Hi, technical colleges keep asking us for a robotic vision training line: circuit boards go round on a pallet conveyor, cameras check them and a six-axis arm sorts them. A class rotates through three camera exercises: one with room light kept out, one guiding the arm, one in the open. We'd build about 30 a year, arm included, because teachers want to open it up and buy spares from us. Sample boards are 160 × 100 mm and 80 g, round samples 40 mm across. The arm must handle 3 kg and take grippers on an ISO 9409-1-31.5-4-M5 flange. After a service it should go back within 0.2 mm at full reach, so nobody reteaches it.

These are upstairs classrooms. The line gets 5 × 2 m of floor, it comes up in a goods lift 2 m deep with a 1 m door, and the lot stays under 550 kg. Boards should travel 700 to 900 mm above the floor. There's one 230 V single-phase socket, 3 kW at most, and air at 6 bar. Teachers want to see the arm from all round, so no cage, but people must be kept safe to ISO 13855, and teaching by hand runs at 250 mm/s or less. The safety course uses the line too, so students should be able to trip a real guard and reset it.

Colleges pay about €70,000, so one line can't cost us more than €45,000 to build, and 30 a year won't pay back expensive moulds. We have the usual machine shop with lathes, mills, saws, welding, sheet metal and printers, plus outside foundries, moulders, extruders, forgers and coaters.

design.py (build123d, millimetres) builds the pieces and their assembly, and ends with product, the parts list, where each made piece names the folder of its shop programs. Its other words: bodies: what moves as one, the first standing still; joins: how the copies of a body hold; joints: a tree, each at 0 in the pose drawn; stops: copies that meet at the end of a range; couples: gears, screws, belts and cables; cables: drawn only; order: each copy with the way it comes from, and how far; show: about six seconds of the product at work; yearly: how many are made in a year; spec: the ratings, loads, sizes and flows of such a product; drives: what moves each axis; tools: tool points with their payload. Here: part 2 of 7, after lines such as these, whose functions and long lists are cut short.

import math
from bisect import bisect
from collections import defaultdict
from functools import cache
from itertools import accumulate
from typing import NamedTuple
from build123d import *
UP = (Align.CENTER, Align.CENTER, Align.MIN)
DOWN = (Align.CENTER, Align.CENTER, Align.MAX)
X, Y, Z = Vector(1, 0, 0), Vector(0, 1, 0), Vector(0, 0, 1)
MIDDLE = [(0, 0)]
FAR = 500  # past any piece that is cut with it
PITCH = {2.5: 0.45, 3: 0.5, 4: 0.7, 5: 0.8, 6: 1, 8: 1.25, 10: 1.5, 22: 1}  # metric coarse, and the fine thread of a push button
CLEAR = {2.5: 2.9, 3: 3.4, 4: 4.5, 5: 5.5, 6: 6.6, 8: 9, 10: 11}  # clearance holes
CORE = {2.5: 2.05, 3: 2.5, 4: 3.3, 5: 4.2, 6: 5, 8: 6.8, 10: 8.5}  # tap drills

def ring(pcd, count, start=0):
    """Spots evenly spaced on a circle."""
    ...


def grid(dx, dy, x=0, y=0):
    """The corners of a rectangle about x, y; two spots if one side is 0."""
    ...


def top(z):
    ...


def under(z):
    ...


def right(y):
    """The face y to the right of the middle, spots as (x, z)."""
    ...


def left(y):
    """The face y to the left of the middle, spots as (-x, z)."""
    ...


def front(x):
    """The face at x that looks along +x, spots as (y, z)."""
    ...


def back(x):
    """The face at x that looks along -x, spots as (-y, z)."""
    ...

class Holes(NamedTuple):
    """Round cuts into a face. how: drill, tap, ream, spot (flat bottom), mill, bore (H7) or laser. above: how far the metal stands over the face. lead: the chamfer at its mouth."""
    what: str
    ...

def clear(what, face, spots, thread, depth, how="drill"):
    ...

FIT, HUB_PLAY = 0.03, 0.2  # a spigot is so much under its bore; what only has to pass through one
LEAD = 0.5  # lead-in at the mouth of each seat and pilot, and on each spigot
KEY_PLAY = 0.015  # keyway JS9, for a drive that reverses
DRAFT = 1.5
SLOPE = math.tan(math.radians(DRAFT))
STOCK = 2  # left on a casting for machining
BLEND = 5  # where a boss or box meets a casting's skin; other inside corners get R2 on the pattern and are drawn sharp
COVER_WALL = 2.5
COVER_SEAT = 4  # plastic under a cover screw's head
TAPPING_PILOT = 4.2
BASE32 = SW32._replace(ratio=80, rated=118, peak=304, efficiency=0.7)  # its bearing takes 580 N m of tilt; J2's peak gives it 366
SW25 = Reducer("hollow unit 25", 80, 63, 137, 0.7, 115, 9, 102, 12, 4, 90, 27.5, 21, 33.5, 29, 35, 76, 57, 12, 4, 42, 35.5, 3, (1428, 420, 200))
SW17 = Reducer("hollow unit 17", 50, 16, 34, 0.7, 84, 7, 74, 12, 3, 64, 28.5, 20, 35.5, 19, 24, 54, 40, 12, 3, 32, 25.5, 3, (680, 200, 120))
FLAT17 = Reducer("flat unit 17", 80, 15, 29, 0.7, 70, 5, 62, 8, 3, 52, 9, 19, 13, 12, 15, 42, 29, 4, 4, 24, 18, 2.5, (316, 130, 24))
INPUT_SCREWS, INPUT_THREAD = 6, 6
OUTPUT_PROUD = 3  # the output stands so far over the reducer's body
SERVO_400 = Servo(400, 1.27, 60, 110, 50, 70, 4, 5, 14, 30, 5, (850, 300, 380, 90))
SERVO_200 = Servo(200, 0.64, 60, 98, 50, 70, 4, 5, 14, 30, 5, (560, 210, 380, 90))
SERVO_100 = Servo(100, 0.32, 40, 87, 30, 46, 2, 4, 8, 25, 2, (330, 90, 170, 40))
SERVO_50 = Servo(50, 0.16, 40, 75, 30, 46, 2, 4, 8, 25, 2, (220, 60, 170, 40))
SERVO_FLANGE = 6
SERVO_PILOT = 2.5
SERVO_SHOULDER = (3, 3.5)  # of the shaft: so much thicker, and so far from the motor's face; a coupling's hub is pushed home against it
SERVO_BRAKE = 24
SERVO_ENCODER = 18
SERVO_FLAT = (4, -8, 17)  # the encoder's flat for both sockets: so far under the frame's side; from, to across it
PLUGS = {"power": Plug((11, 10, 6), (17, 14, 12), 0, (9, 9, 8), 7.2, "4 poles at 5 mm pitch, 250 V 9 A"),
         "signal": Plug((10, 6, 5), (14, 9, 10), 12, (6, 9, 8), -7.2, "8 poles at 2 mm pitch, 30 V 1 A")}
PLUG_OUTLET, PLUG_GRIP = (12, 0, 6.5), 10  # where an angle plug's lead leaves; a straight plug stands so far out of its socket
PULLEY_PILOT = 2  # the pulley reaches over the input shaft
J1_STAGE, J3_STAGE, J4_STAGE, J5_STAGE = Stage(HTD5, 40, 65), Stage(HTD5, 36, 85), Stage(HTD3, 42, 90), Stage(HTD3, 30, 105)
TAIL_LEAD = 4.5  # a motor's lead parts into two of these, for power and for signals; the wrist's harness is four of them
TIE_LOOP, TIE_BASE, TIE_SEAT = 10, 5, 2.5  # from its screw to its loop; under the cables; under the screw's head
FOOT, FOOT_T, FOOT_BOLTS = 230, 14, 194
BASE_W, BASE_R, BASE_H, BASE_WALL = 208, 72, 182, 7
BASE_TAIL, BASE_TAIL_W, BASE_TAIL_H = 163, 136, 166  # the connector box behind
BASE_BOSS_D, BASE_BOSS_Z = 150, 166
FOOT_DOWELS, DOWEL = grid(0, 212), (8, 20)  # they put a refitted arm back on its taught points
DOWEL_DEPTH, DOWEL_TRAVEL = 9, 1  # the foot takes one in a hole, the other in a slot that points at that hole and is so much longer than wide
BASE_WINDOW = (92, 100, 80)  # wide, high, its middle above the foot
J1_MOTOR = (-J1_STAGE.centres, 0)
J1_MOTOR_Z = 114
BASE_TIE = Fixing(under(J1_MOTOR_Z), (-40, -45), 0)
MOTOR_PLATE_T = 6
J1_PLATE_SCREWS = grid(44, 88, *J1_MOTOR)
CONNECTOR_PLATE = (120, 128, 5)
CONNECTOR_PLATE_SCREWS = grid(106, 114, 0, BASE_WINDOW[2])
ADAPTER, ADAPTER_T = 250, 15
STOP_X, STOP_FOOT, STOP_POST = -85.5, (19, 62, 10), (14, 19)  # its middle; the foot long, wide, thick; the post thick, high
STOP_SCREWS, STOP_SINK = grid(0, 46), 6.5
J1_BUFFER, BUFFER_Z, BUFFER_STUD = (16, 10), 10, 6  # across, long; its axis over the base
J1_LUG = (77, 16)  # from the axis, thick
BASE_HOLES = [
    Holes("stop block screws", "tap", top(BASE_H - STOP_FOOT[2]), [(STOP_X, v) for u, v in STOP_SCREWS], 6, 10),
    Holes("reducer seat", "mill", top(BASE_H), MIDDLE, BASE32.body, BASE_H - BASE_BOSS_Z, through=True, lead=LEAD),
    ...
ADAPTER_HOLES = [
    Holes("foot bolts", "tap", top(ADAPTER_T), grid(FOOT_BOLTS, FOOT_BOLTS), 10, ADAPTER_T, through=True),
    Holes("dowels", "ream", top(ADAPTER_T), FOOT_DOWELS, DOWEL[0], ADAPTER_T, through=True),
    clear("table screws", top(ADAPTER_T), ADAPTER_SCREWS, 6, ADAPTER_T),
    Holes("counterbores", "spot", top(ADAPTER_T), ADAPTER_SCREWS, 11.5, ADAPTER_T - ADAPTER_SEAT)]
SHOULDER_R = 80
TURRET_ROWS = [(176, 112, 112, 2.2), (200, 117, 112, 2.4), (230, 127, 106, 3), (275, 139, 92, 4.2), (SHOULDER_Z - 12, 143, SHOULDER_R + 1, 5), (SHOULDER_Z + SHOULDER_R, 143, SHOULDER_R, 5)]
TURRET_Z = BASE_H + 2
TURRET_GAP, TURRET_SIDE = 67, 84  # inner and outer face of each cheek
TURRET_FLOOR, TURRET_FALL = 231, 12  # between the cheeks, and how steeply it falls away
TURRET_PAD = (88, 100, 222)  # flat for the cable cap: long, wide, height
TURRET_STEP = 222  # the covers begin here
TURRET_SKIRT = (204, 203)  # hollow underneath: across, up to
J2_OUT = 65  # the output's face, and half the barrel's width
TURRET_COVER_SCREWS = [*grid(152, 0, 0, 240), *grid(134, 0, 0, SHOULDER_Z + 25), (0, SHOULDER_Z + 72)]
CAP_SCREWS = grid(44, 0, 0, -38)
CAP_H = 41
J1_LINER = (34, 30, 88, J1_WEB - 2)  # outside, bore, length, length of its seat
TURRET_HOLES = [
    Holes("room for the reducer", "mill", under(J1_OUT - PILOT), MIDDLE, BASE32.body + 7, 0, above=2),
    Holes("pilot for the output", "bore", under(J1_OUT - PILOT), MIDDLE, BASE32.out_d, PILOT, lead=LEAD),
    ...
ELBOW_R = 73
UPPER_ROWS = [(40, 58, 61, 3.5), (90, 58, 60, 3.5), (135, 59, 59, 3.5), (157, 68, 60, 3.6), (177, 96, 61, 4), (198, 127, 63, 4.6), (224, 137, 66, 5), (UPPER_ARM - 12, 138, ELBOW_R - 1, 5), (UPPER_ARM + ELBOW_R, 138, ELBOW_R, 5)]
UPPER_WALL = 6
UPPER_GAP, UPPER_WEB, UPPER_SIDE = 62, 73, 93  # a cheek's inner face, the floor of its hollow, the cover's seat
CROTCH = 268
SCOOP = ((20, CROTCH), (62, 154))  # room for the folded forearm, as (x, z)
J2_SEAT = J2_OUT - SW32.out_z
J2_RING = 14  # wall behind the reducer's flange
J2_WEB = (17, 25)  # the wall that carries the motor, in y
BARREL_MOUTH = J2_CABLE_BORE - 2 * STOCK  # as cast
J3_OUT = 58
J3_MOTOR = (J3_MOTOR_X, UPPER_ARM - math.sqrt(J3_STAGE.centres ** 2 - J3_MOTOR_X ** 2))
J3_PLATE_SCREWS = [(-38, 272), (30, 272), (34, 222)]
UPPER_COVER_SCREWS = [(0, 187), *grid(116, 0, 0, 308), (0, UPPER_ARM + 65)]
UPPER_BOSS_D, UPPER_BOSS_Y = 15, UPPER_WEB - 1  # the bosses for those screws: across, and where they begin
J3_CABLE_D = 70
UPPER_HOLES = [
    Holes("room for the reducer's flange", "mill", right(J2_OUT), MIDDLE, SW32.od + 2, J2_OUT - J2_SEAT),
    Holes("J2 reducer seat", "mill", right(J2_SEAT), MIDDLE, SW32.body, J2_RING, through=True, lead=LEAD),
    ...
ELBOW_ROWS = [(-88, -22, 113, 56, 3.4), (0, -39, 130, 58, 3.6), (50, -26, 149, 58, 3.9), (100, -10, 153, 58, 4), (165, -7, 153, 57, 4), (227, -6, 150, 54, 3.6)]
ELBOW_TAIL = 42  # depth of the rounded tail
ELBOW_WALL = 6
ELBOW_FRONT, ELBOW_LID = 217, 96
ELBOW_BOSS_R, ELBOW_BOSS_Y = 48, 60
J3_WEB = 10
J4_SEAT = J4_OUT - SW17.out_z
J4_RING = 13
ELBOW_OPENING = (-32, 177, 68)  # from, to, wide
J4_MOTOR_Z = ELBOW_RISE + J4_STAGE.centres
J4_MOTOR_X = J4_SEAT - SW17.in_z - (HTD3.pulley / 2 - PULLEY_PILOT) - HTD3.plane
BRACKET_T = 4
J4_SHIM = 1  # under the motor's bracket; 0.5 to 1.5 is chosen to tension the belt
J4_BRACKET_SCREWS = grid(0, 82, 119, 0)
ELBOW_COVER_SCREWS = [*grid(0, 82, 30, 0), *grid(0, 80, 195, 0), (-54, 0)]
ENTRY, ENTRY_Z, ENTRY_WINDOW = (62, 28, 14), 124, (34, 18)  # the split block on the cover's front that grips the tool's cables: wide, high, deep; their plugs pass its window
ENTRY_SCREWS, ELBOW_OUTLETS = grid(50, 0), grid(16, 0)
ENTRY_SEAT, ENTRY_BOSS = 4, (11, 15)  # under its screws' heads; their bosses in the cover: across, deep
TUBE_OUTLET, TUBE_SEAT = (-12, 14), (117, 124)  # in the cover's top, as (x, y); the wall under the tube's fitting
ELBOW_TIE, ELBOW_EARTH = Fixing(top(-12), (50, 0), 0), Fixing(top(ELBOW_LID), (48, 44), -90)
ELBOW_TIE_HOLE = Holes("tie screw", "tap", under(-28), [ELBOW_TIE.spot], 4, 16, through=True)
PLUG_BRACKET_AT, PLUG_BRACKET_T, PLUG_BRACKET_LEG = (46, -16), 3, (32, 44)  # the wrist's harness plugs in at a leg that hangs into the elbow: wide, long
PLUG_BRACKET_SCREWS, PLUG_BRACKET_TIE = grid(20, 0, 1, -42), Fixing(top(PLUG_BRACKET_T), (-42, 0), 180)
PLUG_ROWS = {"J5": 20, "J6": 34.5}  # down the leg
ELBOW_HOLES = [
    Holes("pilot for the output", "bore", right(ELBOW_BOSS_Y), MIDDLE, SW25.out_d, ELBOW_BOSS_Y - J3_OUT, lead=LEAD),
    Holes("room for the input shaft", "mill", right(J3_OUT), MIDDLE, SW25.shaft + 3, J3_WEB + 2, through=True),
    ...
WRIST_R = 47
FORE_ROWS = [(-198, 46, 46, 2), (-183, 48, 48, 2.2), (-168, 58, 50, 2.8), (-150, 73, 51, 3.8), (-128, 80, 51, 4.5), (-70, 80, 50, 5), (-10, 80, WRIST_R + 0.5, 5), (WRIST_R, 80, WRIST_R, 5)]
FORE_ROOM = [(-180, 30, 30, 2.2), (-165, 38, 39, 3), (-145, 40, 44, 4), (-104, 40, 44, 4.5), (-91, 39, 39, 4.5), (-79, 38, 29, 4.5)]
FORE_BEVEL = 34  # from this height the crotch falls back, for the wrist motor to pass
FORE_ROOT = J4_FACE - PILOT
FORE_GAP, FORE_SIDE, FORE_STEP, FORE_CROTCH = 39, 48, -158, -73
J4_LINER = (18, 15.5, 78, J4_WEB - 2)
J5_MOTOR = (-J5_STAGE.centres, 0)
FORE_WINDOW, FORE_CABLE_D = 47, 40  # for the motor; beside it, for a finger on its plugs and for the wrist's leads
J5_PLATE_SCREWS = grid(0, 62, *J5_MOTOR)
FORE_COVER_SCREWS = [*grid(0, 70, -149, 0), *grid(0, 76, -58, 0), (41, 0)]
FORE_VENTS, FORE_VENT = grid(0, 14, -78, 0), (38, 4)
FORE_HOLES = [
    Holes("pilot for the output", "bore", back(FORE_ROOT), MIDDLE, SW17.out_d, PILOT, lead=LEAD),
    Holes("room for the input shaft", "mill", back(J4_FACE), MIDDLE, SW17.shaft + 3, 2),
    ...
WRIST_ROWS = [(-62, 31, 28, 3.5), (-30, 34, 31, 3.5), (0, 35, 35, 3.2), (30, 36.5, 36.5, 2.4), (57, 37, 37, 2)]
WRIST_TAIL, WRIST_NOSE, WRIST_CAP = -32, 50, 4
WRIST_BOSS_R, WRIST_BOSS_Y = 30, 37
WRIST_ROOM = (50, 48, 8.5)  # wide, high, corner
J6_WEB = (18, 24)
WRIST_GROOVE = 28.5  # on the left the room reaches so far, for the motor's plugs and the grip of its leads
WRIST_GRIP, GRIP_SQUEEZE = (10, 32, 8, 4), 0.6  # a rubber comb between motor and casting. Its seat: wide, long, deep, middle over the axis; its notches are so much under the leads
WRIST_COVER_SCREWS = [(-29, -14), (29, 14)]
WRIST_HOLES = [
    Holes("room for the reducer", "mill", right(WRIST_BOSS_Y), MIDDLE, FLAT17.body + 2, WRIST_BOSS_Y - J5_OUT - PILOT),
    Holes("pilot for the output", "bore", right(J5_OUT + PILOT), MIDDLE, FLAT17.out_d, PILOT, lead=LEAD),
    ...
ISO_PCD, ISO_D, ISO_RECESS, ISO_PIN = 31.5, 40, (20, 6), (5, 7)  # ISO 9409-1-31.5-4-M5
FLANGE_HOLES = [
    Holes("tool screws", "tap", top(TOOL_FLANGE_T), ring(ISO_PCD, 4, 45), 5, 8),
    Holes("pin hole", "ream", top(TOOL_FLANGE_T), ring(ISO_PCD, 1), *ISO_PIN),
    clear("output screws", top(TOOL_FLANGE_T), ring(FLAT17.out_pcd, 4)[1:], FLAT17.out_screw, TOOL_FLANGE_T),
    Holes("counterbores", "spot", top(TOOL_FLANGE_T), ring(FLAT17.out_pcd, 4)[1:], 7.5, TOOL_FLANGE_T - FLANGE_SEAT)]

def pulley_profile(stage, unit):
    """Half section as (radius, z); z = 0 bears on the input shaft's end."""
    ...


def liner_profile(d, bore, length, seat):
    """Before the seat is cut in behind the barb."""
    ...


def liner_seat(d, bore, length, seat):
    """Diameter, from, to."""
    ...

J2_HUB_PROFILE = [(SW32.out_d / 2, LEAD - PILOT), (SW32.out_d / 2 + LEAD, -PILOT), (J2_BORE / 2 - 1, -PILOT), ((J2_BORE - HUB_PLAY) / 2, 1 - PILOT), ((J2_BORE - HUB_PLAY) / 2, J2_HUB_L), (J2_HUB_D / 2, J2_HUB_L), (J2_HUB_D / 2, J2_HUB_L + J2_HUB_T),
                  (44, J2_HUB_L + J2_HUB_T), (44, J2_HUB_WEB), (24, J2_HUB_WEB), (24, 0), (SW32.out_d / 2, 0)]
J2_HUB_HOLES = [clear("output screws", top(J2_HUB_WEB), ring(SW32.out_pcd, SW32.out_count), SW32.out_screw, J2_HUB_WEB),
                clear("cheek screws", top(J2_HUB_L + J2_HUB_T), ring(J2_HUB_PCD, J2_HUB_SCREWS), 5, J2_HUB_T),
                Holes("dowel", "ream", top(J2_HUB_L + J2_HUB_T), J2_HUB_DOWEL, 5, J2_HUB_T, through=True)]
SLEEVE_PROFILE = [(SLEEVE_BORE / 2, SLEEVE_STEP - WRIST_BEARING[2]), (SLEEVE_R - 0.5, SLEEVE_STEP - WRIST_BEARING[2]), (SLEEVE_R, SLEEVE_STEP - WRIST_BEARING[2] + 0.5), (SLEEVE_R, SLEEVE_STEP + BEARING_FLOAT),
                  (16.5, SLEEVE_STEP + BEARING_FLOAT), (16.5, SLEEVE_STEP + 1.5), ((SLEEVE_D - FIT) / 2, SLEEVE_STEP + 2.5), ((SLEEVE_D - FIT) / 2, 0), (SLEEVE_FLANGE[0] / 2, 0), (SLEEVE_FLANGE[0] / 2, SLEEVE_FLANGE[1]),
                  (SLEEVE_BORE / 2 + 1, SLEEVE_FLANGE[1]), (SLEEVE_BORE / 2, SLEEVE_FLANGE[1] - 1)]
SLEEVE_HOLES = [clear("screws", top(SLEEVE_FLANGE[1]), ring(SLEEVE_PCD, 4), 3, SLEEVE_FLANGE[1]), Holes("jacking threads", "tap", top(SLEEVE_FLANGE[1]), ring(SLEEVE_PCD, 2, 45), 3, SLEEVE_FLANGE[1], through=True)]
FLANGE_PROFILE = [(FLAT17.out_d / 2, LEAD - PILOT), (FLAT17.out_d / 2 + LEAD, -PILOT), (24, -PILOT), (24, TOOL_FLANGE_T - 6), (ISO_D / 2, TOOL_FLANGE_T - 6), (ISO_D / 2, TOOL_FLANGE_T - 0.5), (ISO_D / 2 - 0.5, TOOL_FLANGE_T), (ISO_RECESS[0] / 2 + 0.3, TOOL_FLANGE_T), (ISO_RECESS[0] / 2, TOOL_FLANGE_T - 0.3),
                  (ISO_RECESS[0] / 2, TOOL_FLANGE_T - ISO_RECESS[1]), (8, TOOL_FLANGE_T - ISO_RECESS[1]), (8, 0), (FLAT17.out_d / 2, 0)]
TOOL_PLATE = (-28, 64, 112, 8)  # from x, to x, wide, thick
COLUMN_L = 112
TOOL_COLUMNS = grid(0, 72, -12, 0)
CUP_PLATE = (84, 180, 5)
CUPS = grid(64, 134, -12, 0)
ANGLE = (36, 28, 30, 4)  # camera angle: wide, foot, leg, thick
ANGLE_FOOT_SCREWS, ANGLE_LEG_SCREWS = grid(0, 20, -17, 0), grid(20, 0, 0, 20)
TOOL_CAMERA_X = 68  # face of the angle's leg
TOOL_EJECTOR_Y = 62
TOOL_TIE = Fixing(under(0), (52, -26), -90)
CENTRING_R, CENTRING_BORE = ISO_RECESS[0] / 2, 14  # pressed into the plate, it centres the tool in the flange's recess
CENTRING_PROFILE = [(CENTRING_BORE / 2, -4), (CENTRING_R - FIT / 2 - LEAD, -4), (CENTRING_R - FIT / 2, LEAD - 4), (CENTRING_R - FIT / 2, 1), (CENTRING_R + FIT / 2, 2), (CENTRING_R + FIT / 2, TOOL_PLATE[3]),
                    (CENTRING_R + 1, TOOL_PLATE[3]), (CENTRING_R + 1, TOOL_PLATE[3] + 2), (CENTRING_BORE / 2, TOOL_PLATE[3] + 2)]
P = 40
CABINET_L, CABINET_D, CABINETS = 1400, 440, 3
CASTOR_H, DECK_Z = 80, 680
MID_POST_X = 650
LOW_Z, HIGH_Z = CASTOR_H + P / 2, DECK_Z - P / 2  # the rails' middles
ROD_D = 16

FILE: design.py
# ---- the arm's table
TABLE_X, TABLE_L, TABLE_D = 1280, 1760, 860
TABLE_RAIL, TABLE_CROSS = TABLE_L - 2 * P, TABLE_D - 2 * P
TABLE_BAY = (TABLE_RAIL - P) / 2
SLAT_W, SLAT_T = 160, 20
TABLE_Z = DECK_Z + SLAT_T
ARM_AT = (2200, 1050)
BEARERS = [ARM_AT[1] + way * 105 for way in (1, -1)]  # under the adapter plate's screws
LEGS = [ARM_AT[0] + way * 120 for way in (-1, 1)]  # two trestles: each has a leg under both bearers, a sill between the lower rails, and a web that makes them one
SILL_FEET = (35, TABLE_CROSS - 35)  # along a sill, so far apart that the arm's weight and load lift none of them
SILL_LEGS = tuple(y - CABINET_D - P for y in BEARERS)
WEB_T = 3
WEB_SCREWS = [*((y, z) for y in SILL_LEGS for z in (200, 400, 600)), *((y, LOW_Z) for y in (60, 280, 570, 720))]
BRACE_RUN, BRACE_RISE = 660, 480  # flat bars from each leg's foot to its bearer's end make a truss along the table
BRACE_L = math.hypot(BRACE_RUN, BRACE_RISE)
FOOT_PLATE, FOOT_PLATE_SCREWS, FOOT_STEM = (P, 66, 10), grid(0, 44), 30  # under a sill, tapped for a levelling foot
TRAY, TRAY_AT = (190, 540, 16), (2815, 915)  # all its nests lie within the arm's reach
TRAY_SCREWS = grid(0, 490, 5, 0)
RACK, RACK_AT = (90, 170, 110), (1620, 770)
RACK_SCREWS = grid(0, 120)
TARGET_AT = (2610, 690)
PUCKS = [(2605, 968), (2677, 1004), (2660, 902), (2530, 920), (2668, 862), (2586, 800), (2665, 759), (2600, 886)]

# ---- control plate
CONTROL_PLATE = (760, 380, 2)
CONTROL_ROOF = 145  # its top edge is bent forward over the mains terminals, against what drops or is poked through the deck
CONTROL_AT = ((MID_POST_X + CABINET_L - P / 2) / 2, 385)
CONTROL_SCREWS = grid(CABINET_L - P / 2 - MID_POST_X, 320)
DIN_L, DIN_ROWS, DIN_X = 560, (115, -25), -55
DIN_UNITS = (("Breaker", "Contactor", "Contactor", "Terminal strip", "Safety relay"), ("PLC", "Conveyor driver", "Conveyor driver", "Light controller", "Circuit protector", "Power supply"))
DIN_GAP, SUPPLY_GAP = 8, 20  # between units, and beside the supply. It ends the lower row, over the fan, with 150 of free air above it
DIN_SCREWS = [(DIN_X + u, v) for v in DIN_ROWS for u in (10 - DIN_L / 2, DIN_L / 2 - 10)]
AIR_UNIT_AT, VALVES_AT = (320, 60), (285, -135)
AIR_SCREWS = grid(30, 0, *AIR_UNIT_AT) + grid(110, 0, *VALVES_AT)

# ---- board in the arm's base
BASE_BOARD = (76, 44, 1.6)
BASE_BOARD_SCREWS = grid(66, 34)
BASE_BOARD_Y, BOARD_STANDOFF = 22, 6
CELL_Y = -12
CELL_PEGS = [(23.24, CELL_Y - 6), (-23.24, CELL_Y + 6)]  # Keystone 2460 holder for an AA cell
ARM_SOCKET, AIR_INLET, ARM_EARTH = (-26, -24), (34, -37), (12, -42)
TOOL_SOCKETS, TOOL_SOCKET_D = grid(24, 0, 22, -14), 16  # for the camera, and for the ring light and ejector
SOCKET_D, SOCKET_PITCH = 35, 31.8


# ================================================================ features that the pieces share

def sink(*features):
    """Cuts holes into the part that is being built. A thread stands at its major diameter, with the tap drill's hole beyond it."""
    for f in features:
        with Locations(*[f.face.location * Pos(u, v, f.above) for u, v in f.spots]):
            Cylinder(f.d / 2, f.depth + f.above, align=DOWN, mode=Mode.SUBTRACT)
            if f.how == "tap" and not f.through:
                Cylinder(CORE[f.d] / 2, f.depth + 2 * PITCH[f.d], align=DOWN, mode=Mode.SUBTRACT)
            if f.how == "ream" and not f.through:
                Cylinder(f.d / 2 - 0.1, f.depth + 1, align=DOWN, mode=Mode.SUBTRACT)
            if f.lead:
                Cone(f.d / 2, f.d / 2 + f.lead, f.lead, align=DOWN, mode=Mode.SUBTRACT)


def studs(face, spots, d, length, mode=Mode.ADD):
    """Cylinders that stand on a face."""
    with Locations(*[face.location * Pos(u, v) for u, v in spots]):
        Cylinder(d / 2, length, align=UP, mode=mode)


def block(x0, x1, y0, y1, z0, z1, mode=Mode.ADD):
    with Locations((min(x0, x1), min(y0, y1), min(z0, z1))):
        Box(abs(x1 - x0), abs(y1 - y0), abs(z1 - z0), align=Align.MIN, mode=mode)


def outline(points, radius=0, face=Plane.XY):
    """A polygon with rounded corners."""
    with BuildSketch(face) as sketch:
        with BuildLine():
            Polyline(*points, close=True)
        make_face()
        if radius:
            fillet(sketch.vertices(), radius)
    return sketch.sketch


def oblong(width, height, radius=0, at=(0, 0), face=Plane.XY):
    with BuildSketch(face) as sketch:
        with Locations(at):
            RectangleRounded(width, height, radius) if radius else Rectangle(width, height)
    return sketch.sketch


def turned(profile, *holes):
    with BuildPart() as piece:
        revolve(outline(profile, face=Plane.XZ), Axis.Z)
        sink(*holes)
    return piece.part


def plate(sketch, thickness, *holes):
    with BuildPart() as piece:
        extrude(sketch, thickness, dir=Z)
        sink(*holes)
    return piece.part


def wedge(face, points, reach, lean):
    """A prism to both sides of a parting plane that narrows by lean degrees (widens, if negative)."""
    with BuildPart() as prism:
        for way in (1, -1):
            grown = shrunk(points, reach * math.tan(math.radians(lean)))
            loft([outline(points, face=face), outline(grown, face=face.offset(way * reach))], ruled=True)
    return prism.part


def shrunk(points, by):
    """An anticlockwise polygon with each side moved inward."""
    corners = [Vector(*p) for p in points]
    normals = [Z.cross((b - a).normalized()) for a, b in zip(corners, corners[1:] + corners[:1])]
    moved = [p + (m + n) * (by / (1 + m.dot(n))) for p, m, n in zip(corners, normals[-1:] + normals, normals)]
    return [(p.X, p.Y) for p in moved]


def cone_pair(face, d, reach):
    """A round boss to both sides of a parting plane, with draft."""
    with BuildPart() as boss:
        revolve(outline([(0, -reach), (d / 2 - reach * SLOPE, -reach), (d / 2, 0), (d / 2 - reach * SLOPE, reach), (0, reach)], face=Plane.XZ), Axis.Z)
    return face.location * boss.part


# ---- sculpted bodies, lofted through rows (x, y0, y1, z0, z1, fullness) with draft from z = 0

def section(x, y0, y1, z0, z1, n, slope):
    y, half, edges = (y0 + y1) / 2, (y1 - y0) / 2, []
    for high in (z1, z0):
        lean = min(slope * abs(high), 0.6 * half)
        turns = [k * math.pi / 200 for k in range(201)]
        rise = [abs(math.sin(t)) ** (2 / n) if 0 < k < 200 else 0 for k, t in enumerate(turns)]
        fine = [(x, y + (half - lean * r) * math.copysign(abs(math.cos(t)) ** (2 / n), math.cos(t)), high * r) for t, r in zip(turns, rise)]
        run = [0, *accumulate(math.dist(a, b) for a, b in zip(fine, fine[1:]))]
        spots = [(bisect(run, s := run[-1] * k / 12) - 1, s) for k in range(1, 12)]
        points = [fine[0], *(tuple(a + (b - a) * (s - run[i]) / (run[i + 1] - run[i]) for a, b in zip(fine[i], fine[i + 1])) for i, s in spots), fine[-1]]
        ways = [Vector(0, -lean, way * high).normalized() * (run[-1] / 12) for way in (1, -1)]
        edges.append(Edge.make_spline([Vector(p) for p in points], ways, parameters=list(range(13)), scale=False))
    return Wire(edges)


def rounded(row, depth, edge):
    """Rows that close an end over depth: a barrel about y whose side edges have the radius edge."""
    x, y0, y1, z0, z1, n = row
    rows = []
    for f in (0.06, 0.14, 0.22, 0.3, 0.4, 0.5, 0.6, 0.7, 0.8, 0.87, 0.93, 0.97, 0.99, 1):
        t = abs(depth) * (1 - math.sqrt(1 - f * f))
        inset = edge - math.sqrt(edge ** 2 - max(edge - t, 0) ** 2)
        rows.append((x + math.copysign(t, depth), y0 + inset, y1 - inset, z0 * f, z1 * f, n))
    return rows


def even(rows, count):
    """Rows at even steps, on curves that pass through the given ones and never overshoot them."""
    steps = [math.hypot(b[0] - a[0], max(abs(v - u) for u, v in zip(a[1:5], b[1:5]))) for a, b in zip(rows, rows[1:])]
    rates = [[(v - u) / h for u, v in zip(a, b)] for a, b, h in zip(rows, rows[1:], steps)]
    slopes = [rates[0], *([2 * p * q / (p + q) if p * q > 0 else 0 for p, q in zip(a, b)] for a, b in zip(rates, rates[1:])), rates[-1]]
    out = []
    for i in range(count):
        s, k = i * sum(steps) / (count - 1), 0
        while k < len(steps) - 1 and s > steps[k]:
            s, k = s - steps[k], k + 1
        t, h = s / steps[k], steps[k]
        out.append([(1 + 2 * t) * (1 - t) ** 2 * a + t * (1 - t) ** 2 * h * p + t * t * (3 - 2 * t) * b + t * t * (t - 1) * h * q for a, b, p, q in zip(rows[k], rows[k + 1], slopes[k], slopes[k + 1])])
    return out


def sculpted(rows, at, wall=0, start=None, end=None, count=26):
    """A smooth solid along the plane's x. start, end: (depth, edge) closes that end. With wall: the room inside."""
    if wall:
        near = [(rows[max(k - 1, 0)], rows[min(k + 1, len(rows) - 1)]) for k in range(len(rows))]
        rows = [(r[0], *(r[i] + wall * math.hypot(1, (b[i] - a[i]) / (b[0] - a[0])) * (1 if i % 2 else -1) for i in range(1, 5)), r[5]) for r, (a, b) in zip(rows, near)]
    if start:
        rows = rounded((rows[0][0] + wall, *rows[0][1:]), start[0] - wall, start[1] - wall) + rows[1:]
    if end:
        rows = rows[:-1] + rounded((rows[-1][0] - wall, *rows[-1][1:]), wall - end[0], end[1] - wall)[::-1]
    rows = even(rows, count)
    near = [(rows[max(k - 1, 0)], rows[min(k + 1, count - 1)]) for k in range(count)]
    steep = [min(math.hypot(1, max(abs(b[1] - a[1]), abs(b[2] - a[2])) / (b[0] - a[0])), 4) for a, b in near]
    return Solid.make_loft([at * section(*r, SLOPE * s) for r, s in zip(rows, steep)])


def centred(rows):
    return [(x, -y, y, -z, z, n) for x, y, z, n in rows]


# ================================================================ the arm's skin

UPRIGHT = Plane((0, 0, 0), Z, -X)  # a link that runs along z and parts across x
SIDEWAYS = Plane((0, 0, 0), X, -Y)  # a link that runs along x and parts across y


@cache
def turret_skin(wall=0):
    return sculpted(centred(TURRET_ROWS), UPRIGHT, wall, end=(SHOULDER_R, 26))


@cache
def upper_arm_skin(wall=0):
    return sculpted(centred(UPPER_ROWS), UPRIGHT, wall, end=(ELBOW_R, 26), count=34)


@cache
def elbow_skin(wall=0):
    return sculpted([(x, low, high, -w, w, n) for x, low, high, w, n in ELBOW_ROWS], SIDEWAYS, wall, start=(ELBOW_TAIL, 36), count=40)


@cache
def forearm_skin(wall=0):
    return sculpted(centred(FORE_ROWS), Plane.XY, wall, end=(WRIST_R, 20))


@cache
def wrist_skin(wall=0):
    return sculpted(centred(WRIST_ROWS), Plane.XY, wall, count=12)


# ================================================================ castings: an outer form, less a cored room, then machined

@cache
def base_form():
    """Drafted upward from under the foot, with stock on the foot, the top and the connector face."""
    with BuildPart() as form:
        extrude(oblong(BASE_W, BASE_W, BASE_R, face=top(-STOCK)), BASE_H + 2 * STOCK, taper=DRAFT)
        extrude(oblong(BASE_TAIL + 6, BASE_TAIL_W, 8, (-BASE_TAIL / 2 - 3, 0), top(-STOCK)), BASE_TAIL_H + STOCK, taper=DRAFT)
        fillet(form.edges(Select.NEW), BLEND)
        extrude(oblong(FOOT, FOOT, 16, face=top(-STOCK)), FOOT_T + STOCK, taper=DRAFT)
        fillet(form.edges(Select.NEW), BLEND - 1)
    return form.part


@cache
def base_room():
    inner = BASE_W - 2 * BASE_WALL
    with BuildPart() as room:
        extrude(oblong(inner, inner, BASE_R - BASE_WALL, face=top(-STOCK)), BASE_H + STOCK - BASE_WALL - 1, taper=DRAFT)
        fillet(room.edges().group_by(Axis.Z)[-1], BLEND)
        extrude(oblong(BASE_TAIL - 20, BASE_TAIL_W - 2 * BASE_WALL, 8, (-BASE_TAIL / 2, 0), top(-STOCK)), BASE_TAIL_H + STOCK - BASE_WALL, taper=DRAFT)
        studs(top(BASE_BOSS_Z), MIDDLE, BASE_BOSS_D, FAR, Mode.SUBTRACT)
        extrude(oblong(2 * STOP_FOOT[0] + 4, STOP_FOOT[1] + 6, 6, (STOP_X - 6, 0), top(BASE_H - STOP_FOOT[2] - 15)), FAR, mode=Mode.SUBTRACT)  # boss under the hard stop
        studs(top(J1_MOTOR_Z + MOTOR_PLATE_T - STOCK), J1_PLATE_SCREWS, 14, FAR, Mode.SUBTRACT)
        extrude(oblong(*BASE_WINDOW[:2], 10, (0, BASE_WINDOW[2]), back(20 - BASE_TAIL)), 26)
    return room.part


def stop_foot(play=0):
    return oblong(STOP_FOOT[0] + play, STOP_FOOT[1] + play, 4.5, (STOP_X, 0), top(BASE_H))


def dowel_slot():
    with BuildSketch(under(0)) as slot:
        with Locations(FOOT_DOWELS[1]):
            SlotCenterToCenter(DOWEL_TRAVEL, DOWEL[0] + FIT, rotation=90)
    return slot.sketch


def make_base():
    with BuildPart() as base:
        add(base_form())
        block(-BASE_TAIL, FAR, -FAR, FAR, 0, BASE_H, Mode.INTERSECT)
        add(base_room(), mode=Mode.SUBTRACT)
        extrude(stop_foot(2 * FIT), -STOP_FOOT[2], mode=Mode.SUBTRACT)
        extrude(dowel_slot(), -DOWEL_DEPTH, mode=Mode.SUBTRACT)
        chamfer(base.edges(Select.LAST).group_by(Axis.Z)[0], LEAD)
        sink(*BASE_HOLES)
    return base.part


@cache
def turret_form():
    with BuildPart() as form:
        add(turret_skin())
        add(fork_gap(front(0), TURRET_GAP, [(x, TURRET_FLOOR - abs(x) * math.tan(math.radians(TURRET_FALL))) for x in (-130, 0, 130)]), mode=Mode.SUBTRACT)
    return form.part


@cache
def turret_room():
    with BuildPart() as room:
        studs(under(TURRET_SKIRT[1]), MIDDLE, TURRET_SKIRT[0], 50)
        fillet(room.edges().group_by(Axis.Z)[-1], 5)
        block(J1_LUG[0], FAR, -J1_LUG[1] / 2, J1_LUG[1] / 2, TURRET_Z + 2, FAR, Mode.SUBTRACT)  # lug for the hard stop
    return room.part


def make_turret():
    with BuildPart() as turret:
        add(turret_form())
        block(-FAR, FAR, -FAR, FAR, 0, TURRET_Z, Mode.SUBTRACT)
        for side in (1, -1):
            block(-FAR, FAR, side * TURRET_SIDE, side * FAR, TURRET_STEP, FAR, Mode.SUBTRACT)
        add(turret_room(), mode=Mode.SUBTRACT)
        block(-FAR, FAR, -TURRET_PAD[1] / 2, TURRET_PAD[1] / 2, TURRET_PAD[2], FAR, Mode.SUBTRACT)
        sink(*TURRET_HOLES)
    return turret.part


def fork_gap(face, half, floor):
    """The gap between two cheeks. It opens toward the face's +y and widens away from the parting; floor: (from the parting, where the gap begins)."""
    with BuildPart() as gap:
        loft([oblong(2 * (half + abs(d) * SLOPE), FAR, 4, (0, low + FAR / 2), face.offset(d)) for d, low in floor], ruled=True)
    return gap.part


def scoop(grow=0):
    (x0, z0), (x1, z1) = SCOOP
    slope = (x1 - x0) / (z0 - z1)
    with BuildPart() as room:
        extrude(outline([(x0 - grow - 10 * slope, z0 + 10), (x1 - grow + 20 * slope, z1 - 20), (120, z1 - 20), (120, z0 + 10)], face=right(0)), UPPER_GAP + grow - 1, both=True)
    return room.part


@cache
def upper_arm_form():
    with BuildPart() as form:
        add(upper_arm_skin())
        (x0, z0), (x1, z1) = SCOOP
        add(fork_gap(front(0), UPPER_GAP, [(-80, z0 - 80 * SLOPE), (0, z0), (x0, z0 - x0 * SLOPE), (80, z0 - (80 - x0) * (z0 - z1) / (x1 - x0))]), mode=Mode.SUBTRACT)
        studs(right(-J2_OUT - 6), MIDDLE, 2 * SHOULDER_R, 2 * J2_OUT + 12)
        fillet(form.edges(Select.NEW), BLEND)
    return form.part


@cache
def upper_arm_room():
    inside = 2 * (SHOULDER_R - UPPER_WALL - 1)
    with BuildPart() as room:
        add(upper_arm_skin(UPPER_WALL))
        block(-FAR, FAR, -UPPER_WEB, UPPER_WEB, CROTCH - UPPER_WALL, FAR, Mode.SUBTRACT)
        add(scoop(UPPER_WALL + 1), mode=Mode.SUBTRACT)
        studs(right(UPPER_BOSS_Y), UPPER_COVER_SCREWS + J3_PLATE_SCREWS, UPPER_BOSS_D, 70, Mode.SUBTRACT)
        studs(left(UPPER_BOSS_Y), UPPER_COVER_SCREWS, UPPER_BOSS_D, 70, Mode.SUBTRACT)
        x, z = J3_PLATE_SCREWS[-1]
        block(x, FAR, -UPPER_BOSS_Y, -FAR, z - 5, z + 5, Mode.SUBTRACT)  # rib from that boss to the wall
        studs(right(J2_SEAT - J2_RING), MIDDLE, 2 * SHOULDER_R, 60, Mode.SUBTRACT)
        studs(left(J2_RING - J2_SEAT), MIDDLE, inside, J2_SEAT - J2_RING + J2_OUT - 8)
        studs(left(J2_WEB[0]), MIDDLE, 2 * SHOULDER_R - 6, J2_WEB[1] - J2_WEB[0] + STOCK, Mode.SUBTRACT)
        studs(left(J2_OUT - 9), MIDDLE, BARREL_MOUTH, 20)
    return room.part


def make_upper_arm():
    with BuildPart() as arm:
        add(upper_arm_form())
        for side in (1, -1):
            block(-FAR, FAR, side * UPPER_SIDE, side * FAR, 0, FAR, Mode.SUBTRACT)
            block(-FAR, FAR, side * J2_OUT, side * FAR, -FAR, SHOULDER_R + 10, Mode.SUBTRACT)
        add(upper_arm_room(), mode=Mode.SUBTRACT)
        sink(*UPPER_HOLES)
    return arm.part


@cache
def elbow_form():
    with BuildPart() as form:
        add(elbow_skin())
        add(cone_pair(right(0), 2 * ELBOW_BOSS_R, ELBOW_BOSS_Y + STOCK))
        fillet(form.edges(Select.NEW), BLEND)
    return form.part


@cache
def elbow_room():
    x0, x1, wide = ELBOW_OPENING
    with BuildPart() as room:
        add(elbow_skin(ELBOW_WALL))
        block(-FAR, J4_SEAT - J4_RING, -FAR, FAR, -FAR, ELBOW_LID - 11, Mode.INTERSECT)
        studs(right(J3_OUT - J3_WEB - STOCK), MIDDLE, 2 * (ELBOW_BOSS_R - 3), 20, Mode.SUBTRACT)
        studs(left(J3_WEB + STOCK - J3_OUT), MIDDLE, J3_CABLE_D + 4, J3_OUT - J3_WEB - STOCK + ELBOW_BOSS_Y - 14)
        extrude(oblong(x1 - x0, wide, 12, ((x0 + x1) / 2, 0), top(ELBOW_LID - 16)), 24)
        studs(ELBOW_TIE.face.offset(-20), [(ELBOW_TIE.spot[0] + TIE_LOOP / 2, 0)], 26, 20, Mode.SUBTRACT)
    return room.part


def make_elbow():
    with BuildPart() as elbow:
        add(elbow_form())
        block(-FAR, ELBOW_FRONT, -ELBOW_BOSS_Y, ELBOW_BOSS_Y, -FAR, ELBOW_LID, Mode.INTERSECT)
        add(elbow_room(), mode=Mode.SUBTRACT)
        sink(*ELBOW_HOLES, ELBOW_TIE_HOLE)
    return elbow.part


@cache
def forearm_form():
    with BuildPart() as form:
        add(forearm_skin())
        add(fork_gap(Plane((0, 0, 0), -Y, Z), FORE_GAP, [(z, FORE_CROTCH - abs(z) * SLOPE - max(abs(z) - FORE_BEVEL, 0)) for z in (-60, -FORE_BEVEL, 0, FORE_BEVEL, 60)]), mode=Mode.SUBTRACT)
    return form.part


@cache
def forearm_room():
    with BuildPart() as room:
        add(sculpted(centred(FORE_ROOM), Plane.XY, count=10))
        extrude(oblong(FORE_WINDOW, FORE_WINDOW, 5, J5_MOTOR, right(0)), FORE_SIDE + 6, both=True)
    return room.part


def make_forearm():
    with BuildPart() as forearm:
        add(forearm_form())
        block(-FAR, FORE_ROOT, -FAR, FAR, -FAR, FAR, Mode.SUBTRACT)
        for side in (1, -1):
            block(FORE_STEP, FAR, side * FORE_SIDE, side * FAR, -FAR, FAR, Mode.SUBTRACT)
        add(forearm_room(), mode=Mode.SUBTRACT)
        sink(*FORE_HOLES)
    return forearm.part


@cache
def wrist_form():
    with BuildPart() as form:
        add(wrist_skin())
        studs(right(-WRIST_BOSS_Y - 4), MIDDLE, 2 * WRIST_BOSS_R, 2 * WRIST_BOSS_Y + 8)
    return form.part


def wrist_room(floor=J6_WEB[0]):
    with BuildPart() as room:
        extrude(oblong(*WRIST_ROOM, face=back(floor)), floor - WRIST_TAIL + 30)
    return room.part


def grip_seat(face=back(WRIST_TAIL)):
    wide, long, _, middle = WRIST_GRIP
    return oblong(wide, long, 4.5, (wide / 2 - WRIST_GROOVE, middle), face)


def make_wrist():
    with BuildPart() as wrist:
        add(wrist_form())
        block(WRIST_TAIL, WRIST_NOSE, -WRIST_BOSS_Y, WRIST_BOSS_Y, -FAR, FAR, Mode.INTERSECT)
        add(wrist_room(), mode=Mode.SUBTRACT)
        extrude(grip_seat(), -WRIST_GRIP[2], mode=Mode.SUBTRACT)
        sink(*WRIST_HOLES)
    return wrist.part


# ================================================================ covers, cut from the skin

def well(thread):
    return 2 * thread + 0.5

def cover(skin, room, bounds, face, screws, thread):
    """The skin within bounds, hollow, with a sunk well for each screw."""
    with BuildPart() as hollow:
        add(room)
        studs(face.offset(-5), screws, well(thread) + 4, 90, Mode.SUBTRACT)
    with BuildPart() as shell:
        add(skin)
        block(*bounds, Mode.INTERSECT)
        add(hollow.part, mode=Mode.SUBTRACT)
        studs(face.offset(COVER_SEAT), screws, well(thread), 90, Mode.SUBTRACT)
        sink(clear("screws", face.offset(COVER_SEAT), screws, thread, COVER_SEAT))
    return shell.part


def make_shoulder_cover():
    return cover(turret_skin(), turret_skin(COVER_WALL), (-FAR, FAR, -FAR, -TURRET_SIDE, TURRET_STEP + 0.5, FAR), right(TURRET_SIDE), TURRET_COVER_SCREWS, 4)


def make_upper_arm_cover():
    return cover(upper_arm_skin(), upper_arm_skin(COVER_WALL), (-FAR, FAR, -FAR, -UPPER_SIDE, 0, FAR), right(UPPER_SIDE), UPPER_COVER_SCREWS, 4)


def make_forearm_cover():
    with BuildPart() as lid:
        add(cover(forearm_skin(), forearm_skin(COVER_WALL), (FORE_STEP + 0.5, FAR, -FAR, -FORE_SIDE, -FAR, FAR), right(FORE_SIDE), FORE_COVER_SCREWS, 3))
        with BuildSketch(right(FORE_SIDE)):
            with Locations(*FORE_VENTS):
                SlotOverall(*FORE_VENT)
        extrude(amount=FORE_SIDE, mode=Mode.SUBTRACT)
    return lid.part


def make_elbow_cover():
    with BuildPart() as room:
        add(elbow_skin(COVER_WALL))
        block(ELBOW_FRONT - 6, FAR, -FAR, FAR, -FAR, FAR, Mode.SUBTRACT)
    (low, high), screws = TUBE_SEAT, [(u, ENTRY_Z) for u, v in ENTRY_SCREWS]
    with BuildPart() as lid:
        add(cover(elbow_skin(), room.part, (-FAR, ELBOW_FRONT, -FAR, FAR, ELBOW_LID, FAR), top(ELBOW_LID), ELBOW_COVER_SCREWS, 4))
        studs(top(low), [TUBE_OUTLET], 22, high - low + 3)
        studs(front(ELBOW_FRONT - ENTRY_BOSS[1]), screws, *ENTRY_BOSS)
        extrude(oblong(*ENTRY_WINDOW, 4, (0, ENTRY_Z), front(ELBOW_FRONT)), -8, mode=Mode.SUBTRACT)
        sink(Holes("fitting's seat", "spot", top(high), [TUBE_OUTLET], 17, 0, above=12), Holes("fitting", "drill", top(high), [TUBE_OUTLET], 10.4, high - low),
             Holes("entry screws", "drill", front(ELBOW_FRONT), screws, TAPPING_PILOT, ENTRY_BOSS[1]))
    return lid.part


def make_wrist_cover():
    """Its screw wells are open to the sides."""
    end = J6_WEB[0] - SERVO_50.length - WRIST_CAP
    with BuildPart() as room:
        add(wrist_room(WRIST_TAIL + 6))
        for plug in PLUGS.values():
            half, reach = plug.housing[1] / 2 + 0.5, SERVO_50.frame / 2 - SERVO_FLAT[0] + plug.housing[2] + 0.5
            block(WRIST_TAIL - 30, WRIST_TAIL + 6, 0, reach, plug.across - half, plug.across + half)
        block(-FAR, end + COVER_WALL, -FAR, FAR, -FAR, FAR, Mode.SUBTRACT)
    with BuildPart() as cap:
        add(cover(wrist_skin(), room.part, (end, WRIST_TAIL, -FAR, FAR, -FAR, FAR), back(WRIST_TAIL), WRIST_COVER_SCREWS, 3))
        for u, v in WRIST_COVER_SCREWS:
            block(-FAR, WRIST_TAIL - COVER_SEAT, -u, -2 * u, v - well(3) / 2, v + well(3) / 2, Mode.SUBTRACT)
    return cap.part


def make_cable_cap():
    """Covers the J1 screws and leads the harness to the left cheek."""
    long, wide, _ = TURRET_PAD
    with BuildPart() as cap:
        for mode, wall in ((Mode.ADD, 0), (Mode.SUBTRACT, COVER_WALL)):
            with BuildSketch(right(-(TURRET_GAP - 6 + wall))):
                Ellipse(long / 2 - 4 - wall, CAP_H - wall)
                with Locations((0, -CAP_H)):
                    Rectangle(long, 2 * CAP_H, mode=Mode.SUBTRACT)
            extrude(amount=TURRET_GAP - 6 + wide / 2 - 5 - 4 * wall, mode=mode)
        block(-FAR, FAR, wide / 2 - 1, FAR, -1, TURRET_FLOOR - TURRET_PAD[2] + 1, Mode.SUBTRACT)
        studs(top(COVER_SEAT), CAP_SCREWS, 8.5, CAP_H, Mode.SUBTRACT)
        sink(clear("screws", top(COVER_SEAT), CAP_SCREWS, 4, COVER_SEAT))
    return cap.part


# ================================================================ turned, milled and cut pieces of the arm

def input_holes(unit, length):
    return clear("input screws", top(length), ring(unit.in_pcd, INPUT_SCREWS), unit.in_screw, length)


def groove_centre(tooth, teeth):
    return teeth * tooth.pitch / (2 * math.pi) - tooth.land - tooth.deep + tooth.groove / 2


def grooves(tooth, teeth, z, length):
    """Cuts round-bottomed grooves; the first lies on +x."""
    with BuildSketch(top(z)) as gaps:
        with PolarLocations(groove_centre(tooth, teeth) + 1, teeth):
            SlotCenterToCenter(2, tooth.groove)
    extrude(gaps.sketch, length, mode=Mode.SUBTRACT)


def reducer_pulley(stage, unit):
    with BuildPart() as pulley:
        add(turned(pulley_profile(stage, unit), input_holes(unit, stage.tooth.pulley - PULLEY_PILOT)))
        grooves(stage.tooth, stage.teeth, -PULLEY_PILOT, stage.tooth.pulley)
    return pulley.part


def make_j1_pulley():
    return reducer_pulley(J1_STAGE, BASE32)


def make_large_pulley():
    return reducer_pulley(J3_STAGE, SW25)


def make_j4_pulley():
    return reducer_pulley(J4_STAGE, SW17)


def make_j5_pulley():
    return reducer_pulley(J5_STAGE, FLAT17)


def key_top(servo):
    return servo.shaft / 2 + 0.4 * servo.key


def keyway_top(servo):
    return key_top(servo) + 0.2


def make_coupling(oldham):
    wide, deep = oldham.slot
    with BuildPart() as flange:
        add(turned(oldham.flange_profile(), *oldham.flange_holes()))
        block(-FAR, FAR, -wide / 2, wide / 2, oldham.flange[1] - deep, FAR, Mode.SUBTRACT)
    return flange.part


def make_coupling_disc(oldham):
    with BuildPart() as disc:
        add(turned(oldham.disc_profile()))
        for side in (oldham.tenon[0] / 2, -oldham.tenon[0] / 2):
            block(-FAR, FAR, side, side * FAR, -FAR, oldham.disc_z, Mode.SUBTRACT)
            block(side, side * FAR, -FAR, FAR, oldham.disc_z + oldham.disc[1], FAR, Mode.SUBTRACT)
    return disc.part


def make_motor_hub(oldham):
    (wide, deep), key = oldham.slot, oldham.servo.key + KEY_PLAY
    with BuildPart() as hub:
        add(turned(oldham.hub_profile(), oldham.hub_hole()))
        block(0, keyway_top(oldham.servo), -key / 2, key / 2, -FAR, FAR, Mode.SUBTRACT)
        block(-wide / 2, wide / 2, -FAR, FAR, -FAR, oldham.hub_z + deep, Mode.SUBTRACT)
    return hub.part


STOP_BLOCK_HOLES = [clear("screws", top(BASE_H), [(STOP_X, v) for u, v in STOP_SCREWS], 6, STOP_FOOT[2]), Holes("counterbores", "spot", top(BASE_H), [(STOP_X, v) for u, v in STOP_SCREWS], 11, STOP_SINK),
                    Holes("buffers", "tap", right(STOP_POST[0] / 2), [(STOP_X, BASE_H + BUFFER_Z)], 6, STOP_POST[0], through=True)]


def make_stop_block():
    thick, high = STOP_POST
    with BuildPart() as stop:
        extrude(stop_foot(), -STOP_FOOT[2])
        extrude(oblong(STOP_FOOT[0], thick, 0, (STOP_X, 0), top(BASE_H)), high)
        sink(*STOP_BLOCK_HOLES)
    return stop.part


def make_centring_ring():
    return turned(CENTRING_PROFILE)


def make_shoulder_hub():
    return turned(J2_HUB_PROFILE, *J2_HUB_HOLES)


def liner(sizes):
    """A sleeve that keeps the harness off a reducer's spinning shaft."""
    d, low, high = liner_seat(*sizes)
    with BuildPart() as sleeve:
        add(turned(liner_profile(*sizes)))
        revolve(oblong(2, high - low, at=(d / 2 + 1, (low + high) / 2), face=Plane.XZ), Axis.Z, mode=Mode.SUBTRACT)
    return sleeve.part


def make_j1_liner():
    return liner(J1_LINER)


def make_j4_liner():
    return liner(J4_LINER)


def make_wrist_sleeve():
    return turned(SLEEVE_PROFILE, *SLEEVE_HOLES)


def make_tool_flange():
    return turned(FLANGE_PROFILE, *FLANGE_HOLES)


def slotted(sketch, spots, thread, angle=0, travel=3):
    """The sketch with slots for screws, to tension a belt."""
    with BuildSketch() as blank:
        add(sketch)
        with Locations(*spots):
            SlotCenterToCenter(travel, CLEAR[thread], rotation=angle, mode=Mode.SUBTRACT)
    return blank.sketch


def motor_holes(servo, at, thick):
    return [Holes("motor pilot", "laser", top(thick), [at], servo.pilot + 0.4, thick, through=True),
            Holes("motor screws", "tap", top(thick), [(at[0] + u, at[1] + v) for u, v in ring(servo.pcd, servo.count, 45)], servo.screw, thick, through=True)]


class Flat(NamedTuple):
    """A piece cut from plate. milled: slots that fit."""
    sketch: Sketch
    thick: float
    holes: list
    milled: Sketch = None

    def solid(self):
        with BuildPart() as piece:
            add(plate(self.sketch, self.thick, *self.holes))
            if self.milled:
                extrude(self.milled, self.thick, dir=Z, mode=Mode.SUBTRACT)
        return piece.part


def adapter_plate():
    """Its tongue shuts the underside of the connector box."""
    half, tongue, end = ADAPTER / 2, BASE_TAIL_W / 2 + 4, -BASE_TAIL - 4
    side = [(half, half), (-half, half), (-half, tongue), (end, tongue)]
    return Flat(outline(side + [(x, -y) for x, y in side[::-1]], 8), ADAPTER_T, ADAPTER_HOLES)


def j1_motor_plate():
    """Its ear carries the harness's first tie."""
    x, tie = J1_MOTOR[0], tuple(BASE_TIE.place.position)[:2]
    shape = outline([(x - 32, -52), (x + 32, -52), (x + 32, 22), (x + 58, 22), (x + 58, 52), (x - 32, 52)], 5)
    return Flat(slotted(shape, J1_PLATE_SCREWS, 5), MOTOR_PLATE_T, [*motor_holes(SERVO_400, J1_MOTOR, MOTOR_PLATE_T), Holes("tie screw", "tap", top(MOTOR_PLATE_T), [tie], 4, MOTOR_PLATE_T, through=True)])


def j3_motor_plate():
    x, z = J3_MOTOR
    shape = outline([(x - 32, z - 26), (x - 26, z - 32), (x + 32, z - 32), (x + 56, z - 14), (x + 56, 283), (x - 34, 283)], 2)
    return Flat(slotted(shape, J3_PLATE_SCREWS, 5, 90), MOTOR_PLATE_T, motor_holes(SERVO_200, J3_MOTOR, MOTOR_PLATE_T))


def j5_motor_plate():
    return Flat(slotted(oblong(46, 76, 4, J5_MOTOR), J5_PLATE_SCREWS, 4), BRACKET_T, motor_holes(SERVO_100, J5_MOTOR, BRACKET_T))


def connector_plate():
    wide, high, thick = CONNECTOR_PLATE
    face = top(thick)
    return Flat(oblong(wide, high, 5), thick, [
        clear("screws", face, [(u, v - BASE_WINDOW[2]) for u, v in CONNECTOR_PLATE_SCREWS], 4, thick, "laser"),
        Holes("arm socket", "laser", face, [ARM_SOCKET], SOCKET_D + 0.6, thick, through=True),
        Holes("socket screws", "tap", face, grid(SOCKET_PITCH, SOCKET_PITCH, *ARM_SOCKET), 3, thick, through=True),
        Holes("earth screw", "tap", face, [ARM_EARTH], 4, thick, through=True),
        Holes("air inlet", "laser", face, [AIR_INLET], 10.4, thick, through=True),
        Holes("tool sockets", "laser", face, TOOL_SOCKETS, TOOL_SOCKET_D + 0.3, thick, through=True),
        Holes("board standoffs", "tap", face, [(u, v + BASE_BOARD_Y) for u, v in BASE_BOARD_SCREWS], 3, thick, through=True)])


def make_adapter_plate():
    return adapter_plate().solid()


def make_j1_motor_plate():
    return j1_motor_plate().solid()


def make_j3_motor_plate():
    return j3_motor_plate().solid()


def make_j5_motor_plate():
    return j5_motor_plate().solid()


def make_connector_plate():
    return connector_plate().solid()


def make_base_board():
    wide, high, thick = BASE_BOARD
    return plate(oblong(wide, high), thick, Holes("screws", "drill", top(thick), BASE_BOARD_SCREWS, 3.2, thick), Holes("cell holder", "drill", top(thick), CELL_PEGS, 2.65, thick))


class Angle(NamedTuple):
    """Sheet with one bend along y. The foot lies on z = 0 toward -x, the leg's outer face on x = 0. Outlines and holes: the foot's as (x, y), the leg's as (y, z)."""
    thick: float
    foot: list
    leg: list
    foot_holes: list  # (spots, diameter)
    leg_holes: list
    leg_drilled: tuple = ()  # after bending
    leg_windows: tuple = ()  # (spots, (high, wide))

    def solid(self):
        t, bend = self.thick, 2 * self.thick
        half = max(y for x, y in self.foot if x == 0)
        with BuildPart() as angle:
            extrude(outline([(min(x, -bend), y) for x, y in self.foot]), t, dir=Z)
            extrude(outline([(y, max(z, bend)) for y, z in self.leg], face=front(0)), t, dir=-X)
            with BuildSketch(right(0)):
                with Locations((-bend, bend)):
                    Circle(bend)
                    Circle(t, mode=Mode.SUBTRACT)
                    Rectangle(bend, bend, align=(Align.MIN, Align.MAX), mode=Mode.INTERSECT)
            extrude(amount=half, both=True)
            sink(*(Holes("foot", "laser", top(t), spots, d, t) for spots, d in self.foot_holes))
            sink(*(Holes("leg", "laser", front(0), spots, d, t) for spots, d in self.leg_holes), *self.leg_drilled)
            for spots, (high, wide) in self.leg_windows:
                for spot in spots:
                    extrude(oblong(wide, high, 0, spot, front(0)), -t, mode=Mode.SUBTRACT)
        return angle.part


def angle(wide, foot, leg, thick, *holes):
    return Angle(thick, [(-foot, -wide / 2), (0, -wide / 2), (0, wide / 2), (-foot, wide / 2)], [(-wide / 2, 0), (wide / 2, 0), (wide / 2, leg), (-wide / 2, leg)], *holes)


J4_BRACKET_X = J4_MOTOR_X + BRACKET_T
J4_MOTOR_RISE = J4_MOTOR_Z - ELBOW_LID - J4_SHIM
J4_BRACKET = Angle(BRACKET_T, [(-34, -46), (-12, -46), (-12, -24), (0, -24), (0, 24), (-12, 24), (-12, 46), (-34, 46)],
                   [(-24, 0), (24, 0), (24, J4_MOTOR_RISE + 17), (18, J4_MOTOR_RISE + 22), (-18, J4_MOTOR_RISE + 22), (-24, J4_MOTOR_RISE + 17)],
                   [([(x - J4_BRACKET_X, y) for x, y in J4_BRACKET_SCREWS], CLEAR[4])], [([(0, J4_MOTOR_RISE)], SERVO_100.pilot + 1)],
                   [Holes("motor screws", "tap", front(0), [(u, v + J4_MOTOR_RISE) for u, v in ring(SERVO_100.pcd, 2, 45)], 4, BRACKET_T, through=True)])
CAMERA_ANGLE = angle(*ANGLE, [(ANGLE_FOOT_SCREWS, CLEAR[4])], [(ANGLE_LEG_SCREWS, CLEAR[3])])


def j4_motor_shim():
    return Flat(oblong(20, 92, 2, (J4_BRACKET_SCREWS[0][0], 0)), J4_SHIM, [clear("screws", top(J4_SHIM), J4_BRACKET_SCREWS, 4, J4_SHIM, "laser")])


def make_j4_motor_shim():
    return j4_motor_shim().solid()


def make_j4_motor_bracket():
    return J4_BRACKET.solid()


def plug_bracket():
    """It lies on the elbow's right rim by an ear, with its leg downward."""
    (x, y), (wide, long), t = PLUG_BRACKET_AT, PLUG_BRACKET_LEG, PLUG_BRACKET_T
    screws = [(u - x, y - v) for u, v in PLUG_BRACKET_SCREWS]
    rear, fore, ear = screws[0][0] - 7, screws[1][0] + 7, screws[0][1] + 7
    foot = [(rear, -wide / 2), (0, -wide / 2), (0, wide / 2), (fore, wide / 2), (fore, ear), (rear, ear)]
    windows = [([(plug.beside, z) for z in PLUG_ROWS.values()], line_socket_size(plug, HUB_PLAY)) for plug in PLUGS.values()]
    return angle(wide, -rear, long, t, [(screws, CLEAR[4])], [], [PLUG_BRACKET_TIE.hole("tie screw", t)._replace(through=True)], windows)._replace(foot=foot)


def make_plug_bracket():
    return plug_bracket().solid()


def wrist_grip():
    """Its notches are open toward the motor, whose side shuts them."""
    side = SERVO_50.frame / 2
    with BuildSketch() as blank:
        add(grip_seat(Plane.XY))
        Rectangle(2 * side, FAR, mode=Mode.SUBTRACT)
        with Locations(*[(0, plug.across) for plug in PLUGS.values()]):
            SlotCenterToCenter(2 * (side - SERVO_FLAT[0] + PLUG_OUTLET[2] - GRIP_SQUEEZE / 2), TAIL_LEAD - GRIP_SQUEEZE, mode=Mode.SUBTRACT)
    return Flat(blank.sketch, WRIST_GRIP[2], [])


def make_wrist_grip():
    return wrist_grip().solid()


def make_camera_angle():
    return CAMERA_ANGLE.solid()


TOOL_ANGLES = [Pos(TOOL_CAMERA_X, 0, TOOL_PLATE[3]), Pos(22, TOOL_EJECTOR_Y, TOOL_PLATE[3]) * Rot(0, 0, 90)]
TOOL_ANGLE_SCREWS = [tuple((at * Pos(u, v)).position)[:2] for at in TOOL_ANGLES for u, v in ANGLE_FOOT_SCREWS]


def tool_plate():
    x0, x1, wide, thick = TOOL_PLATE
    face = top(thick)
    return Flat(oblong(x1 - x0, wide, 8, ((x0 + x1) / 2, 0)), thick, [
        clear("flange screws", face, ring(ISO_PCD, 4, 45), 5, thick), clear("column screws", face, TOOL_COLUMNS, 6, thick),
        Holes("locating pin", "ream", face, ring(ISO_PCD, 1), ISO_PIN[0], thick, through=True), Holes("centring ring", "bore", face, MIDDLE, 2 * CENTRING_R, thick, through=True, lead=LEAD),
        Holes("angle and tie screws", "tap", face, [*TOOL_ANGLE_SCREWS, tuple(TOOL_TIE.place.position)[:2]], 4, thick, through=True)])


def cup_plate():
    wide, long, thick = CUP_PLATE
    with BuildSketch() as blank:
        add(oblong(wide, long, 8, (TOOL_COLUMNS[0][0], 0)))
        with Locations(*grid(wide, 0, TOOL_COLUMNS[0][0], 0)):
            RectangleRounded(52, 108, 8, mode=Mode.SUBTRACT)
    return Flat(blank.sketch, thick, [clear("column screws", top(thick), TOOL_COLUMNS, 6, thick, "laser"), Holes("cup stems, and one in the middle for round samples", "tap", top(thick), [*CUPS, (TOOL_COLUMNS[0][0], 0)], 8, thick, through=True)])


def make_tool_plate():
    return tool_plate().solid()


def make_cup_plate():
    return cup_plate().solid()


def end_taps(length, thread, depth, ends=(0, 1)):
    return [Holes("end", "tap", top(length) if end else under(0), MIDDLE, thread, depth) for end in ends]


def rod_holes(length, ends, thread=6):
    return end_taps(length, thread, 14, ends)


def rod(length, ends, thread=6):
    with BuildPart() as bar:
        Cylinder(ROD_D / 2, length, align=UP)
        sink(*rod_holes(length, ends, thread))
    return bar.part


def make_tool_column():
    return rod(COLUMN_L, (0, 1))


# ================================================================ bought parts of the arm

def reducer_threads(unit):
    return (Holes("output", "tap", top(unit.out_z), ring(unit.out_pcd, unit.out_count), unit.out_screw, 1.5 * unit.out_screw + 0.5, through=True),
            Holes("input", "tap", under(-unit.in_z), ring(unit.in_pcd, INPUT_SCREWS), unit.in_screw, min(INPUT_THREAD, unit.in_z - unit.depth - 0.4), through=True))


def make_reducer_housing(unit):
    with BuildPart() as case:
        studs(top(-unit.depth), MIDDLE, unit.body - FIT, unit.depth + unit.out_z - OUTPUT_PROUD)
        chamfer(case.edges().filter_by(GeomType.CIRCLE), 0.8)
        studs(top(0), MIDDLE, unit.od, unit.flange)
        studs(top(2), MIDDLE, unit.out_d + 0.9, unit.out_z, Mode.SUBTRACT)
        studs(top(-unit.depth), MIDDLE, unit.shaft + 0.9, FAR, Mode.SUBTRACT)
        studs(top(-4.1), MIDDLE, unit.shaft + 6.9, 3.2, Mode.SUBTRACT)
        sink(clear("flange", top(unit.flange), ring(unit.pcd, unit.count), unit.screw, unit.flange))
    return case.part


def make_reducer_output(unit):
    with BuildPart() as disc:
        studs(top(2.3), MIDDLE, unit.out_d - FIT, unit.out_z - 2.3)
        chamfer(disc.edges().group_by(Axis.Z)[-1], 0.3)
        studs(top(0), MIDDLE, unit.shaft + 0.9, FAR, Mode.SUBTRACT)
        sink(reducer_threads(unit)[0])
    return disc.part


def make_reducer_input(unit):
    with BuildPart() as shaft:
        studs(top(-unit.in_z), MIDDLE, unit.in_d - FIT, unit.in_z - unit.depth - 0.4)
        chamfer(shaft.edges().group_by(Axis.Z)[0], LEAD)
        studs(top(-unit.in_z), MIDDLE, unit.shaft, unit.in_z + unit.out_z + 1)
        studs(top(-4), MIDDLE, unit.shaft + 6, 3)
        studs(top(-unit.in_z), MIDDLE, unit.bore, FAR, Mode.SUBTRACT)
        sink(reducer_threads(unit)[1])
    return shaft.part


def servo_section(servo, z):
    """The square frame with its corners relieved for the screws."""
    with BuildSketch(top(z)) as frame:
        Rectangle(servo.frame, servo.frame)
        with Locations(*ring(servo.pcd + 2 * servo.screw, 4, 45)):
            Circle(2 * servo.screw, mode=Mode.SUBTRACT)
    return frame.sketch


def stator_length(servo):
    return servo.length - SERVO_BRAKE - SERVO_ENCODER


def make_servo_stator(servo):
    length = stator_length(servo)
    with BuildPart() as motor:
        extrude(oblong(servo.frame, servo.frame, servo.frame / 10), -SERVO_FLANGE)
        extrude(servo_section(servo, -SERVO_FLANGE), SERVO_FLANGE - length)
        studs(top(0), MIDDLE, servo.pilot - FIT, SERVO_PILOT)
        chamfer(motor.edges().group_by(Axis.Z)[-1], 0.3)
        studs(top(-length), MIDDLE, servo.frame * 0.5 + 1, length - 11, Mode.SUBTRACT)
        studs(top(-length), MIDDLE, servo.shaft + SERVO_SHOULDER[0] + 0.1, FAR, Mode.SUBTRACT)
        sink(clear("flange", top(0), ring(servo.pcd, servo.count, 45), servo.screw, SERVO_FLANGE))
    return motor.part
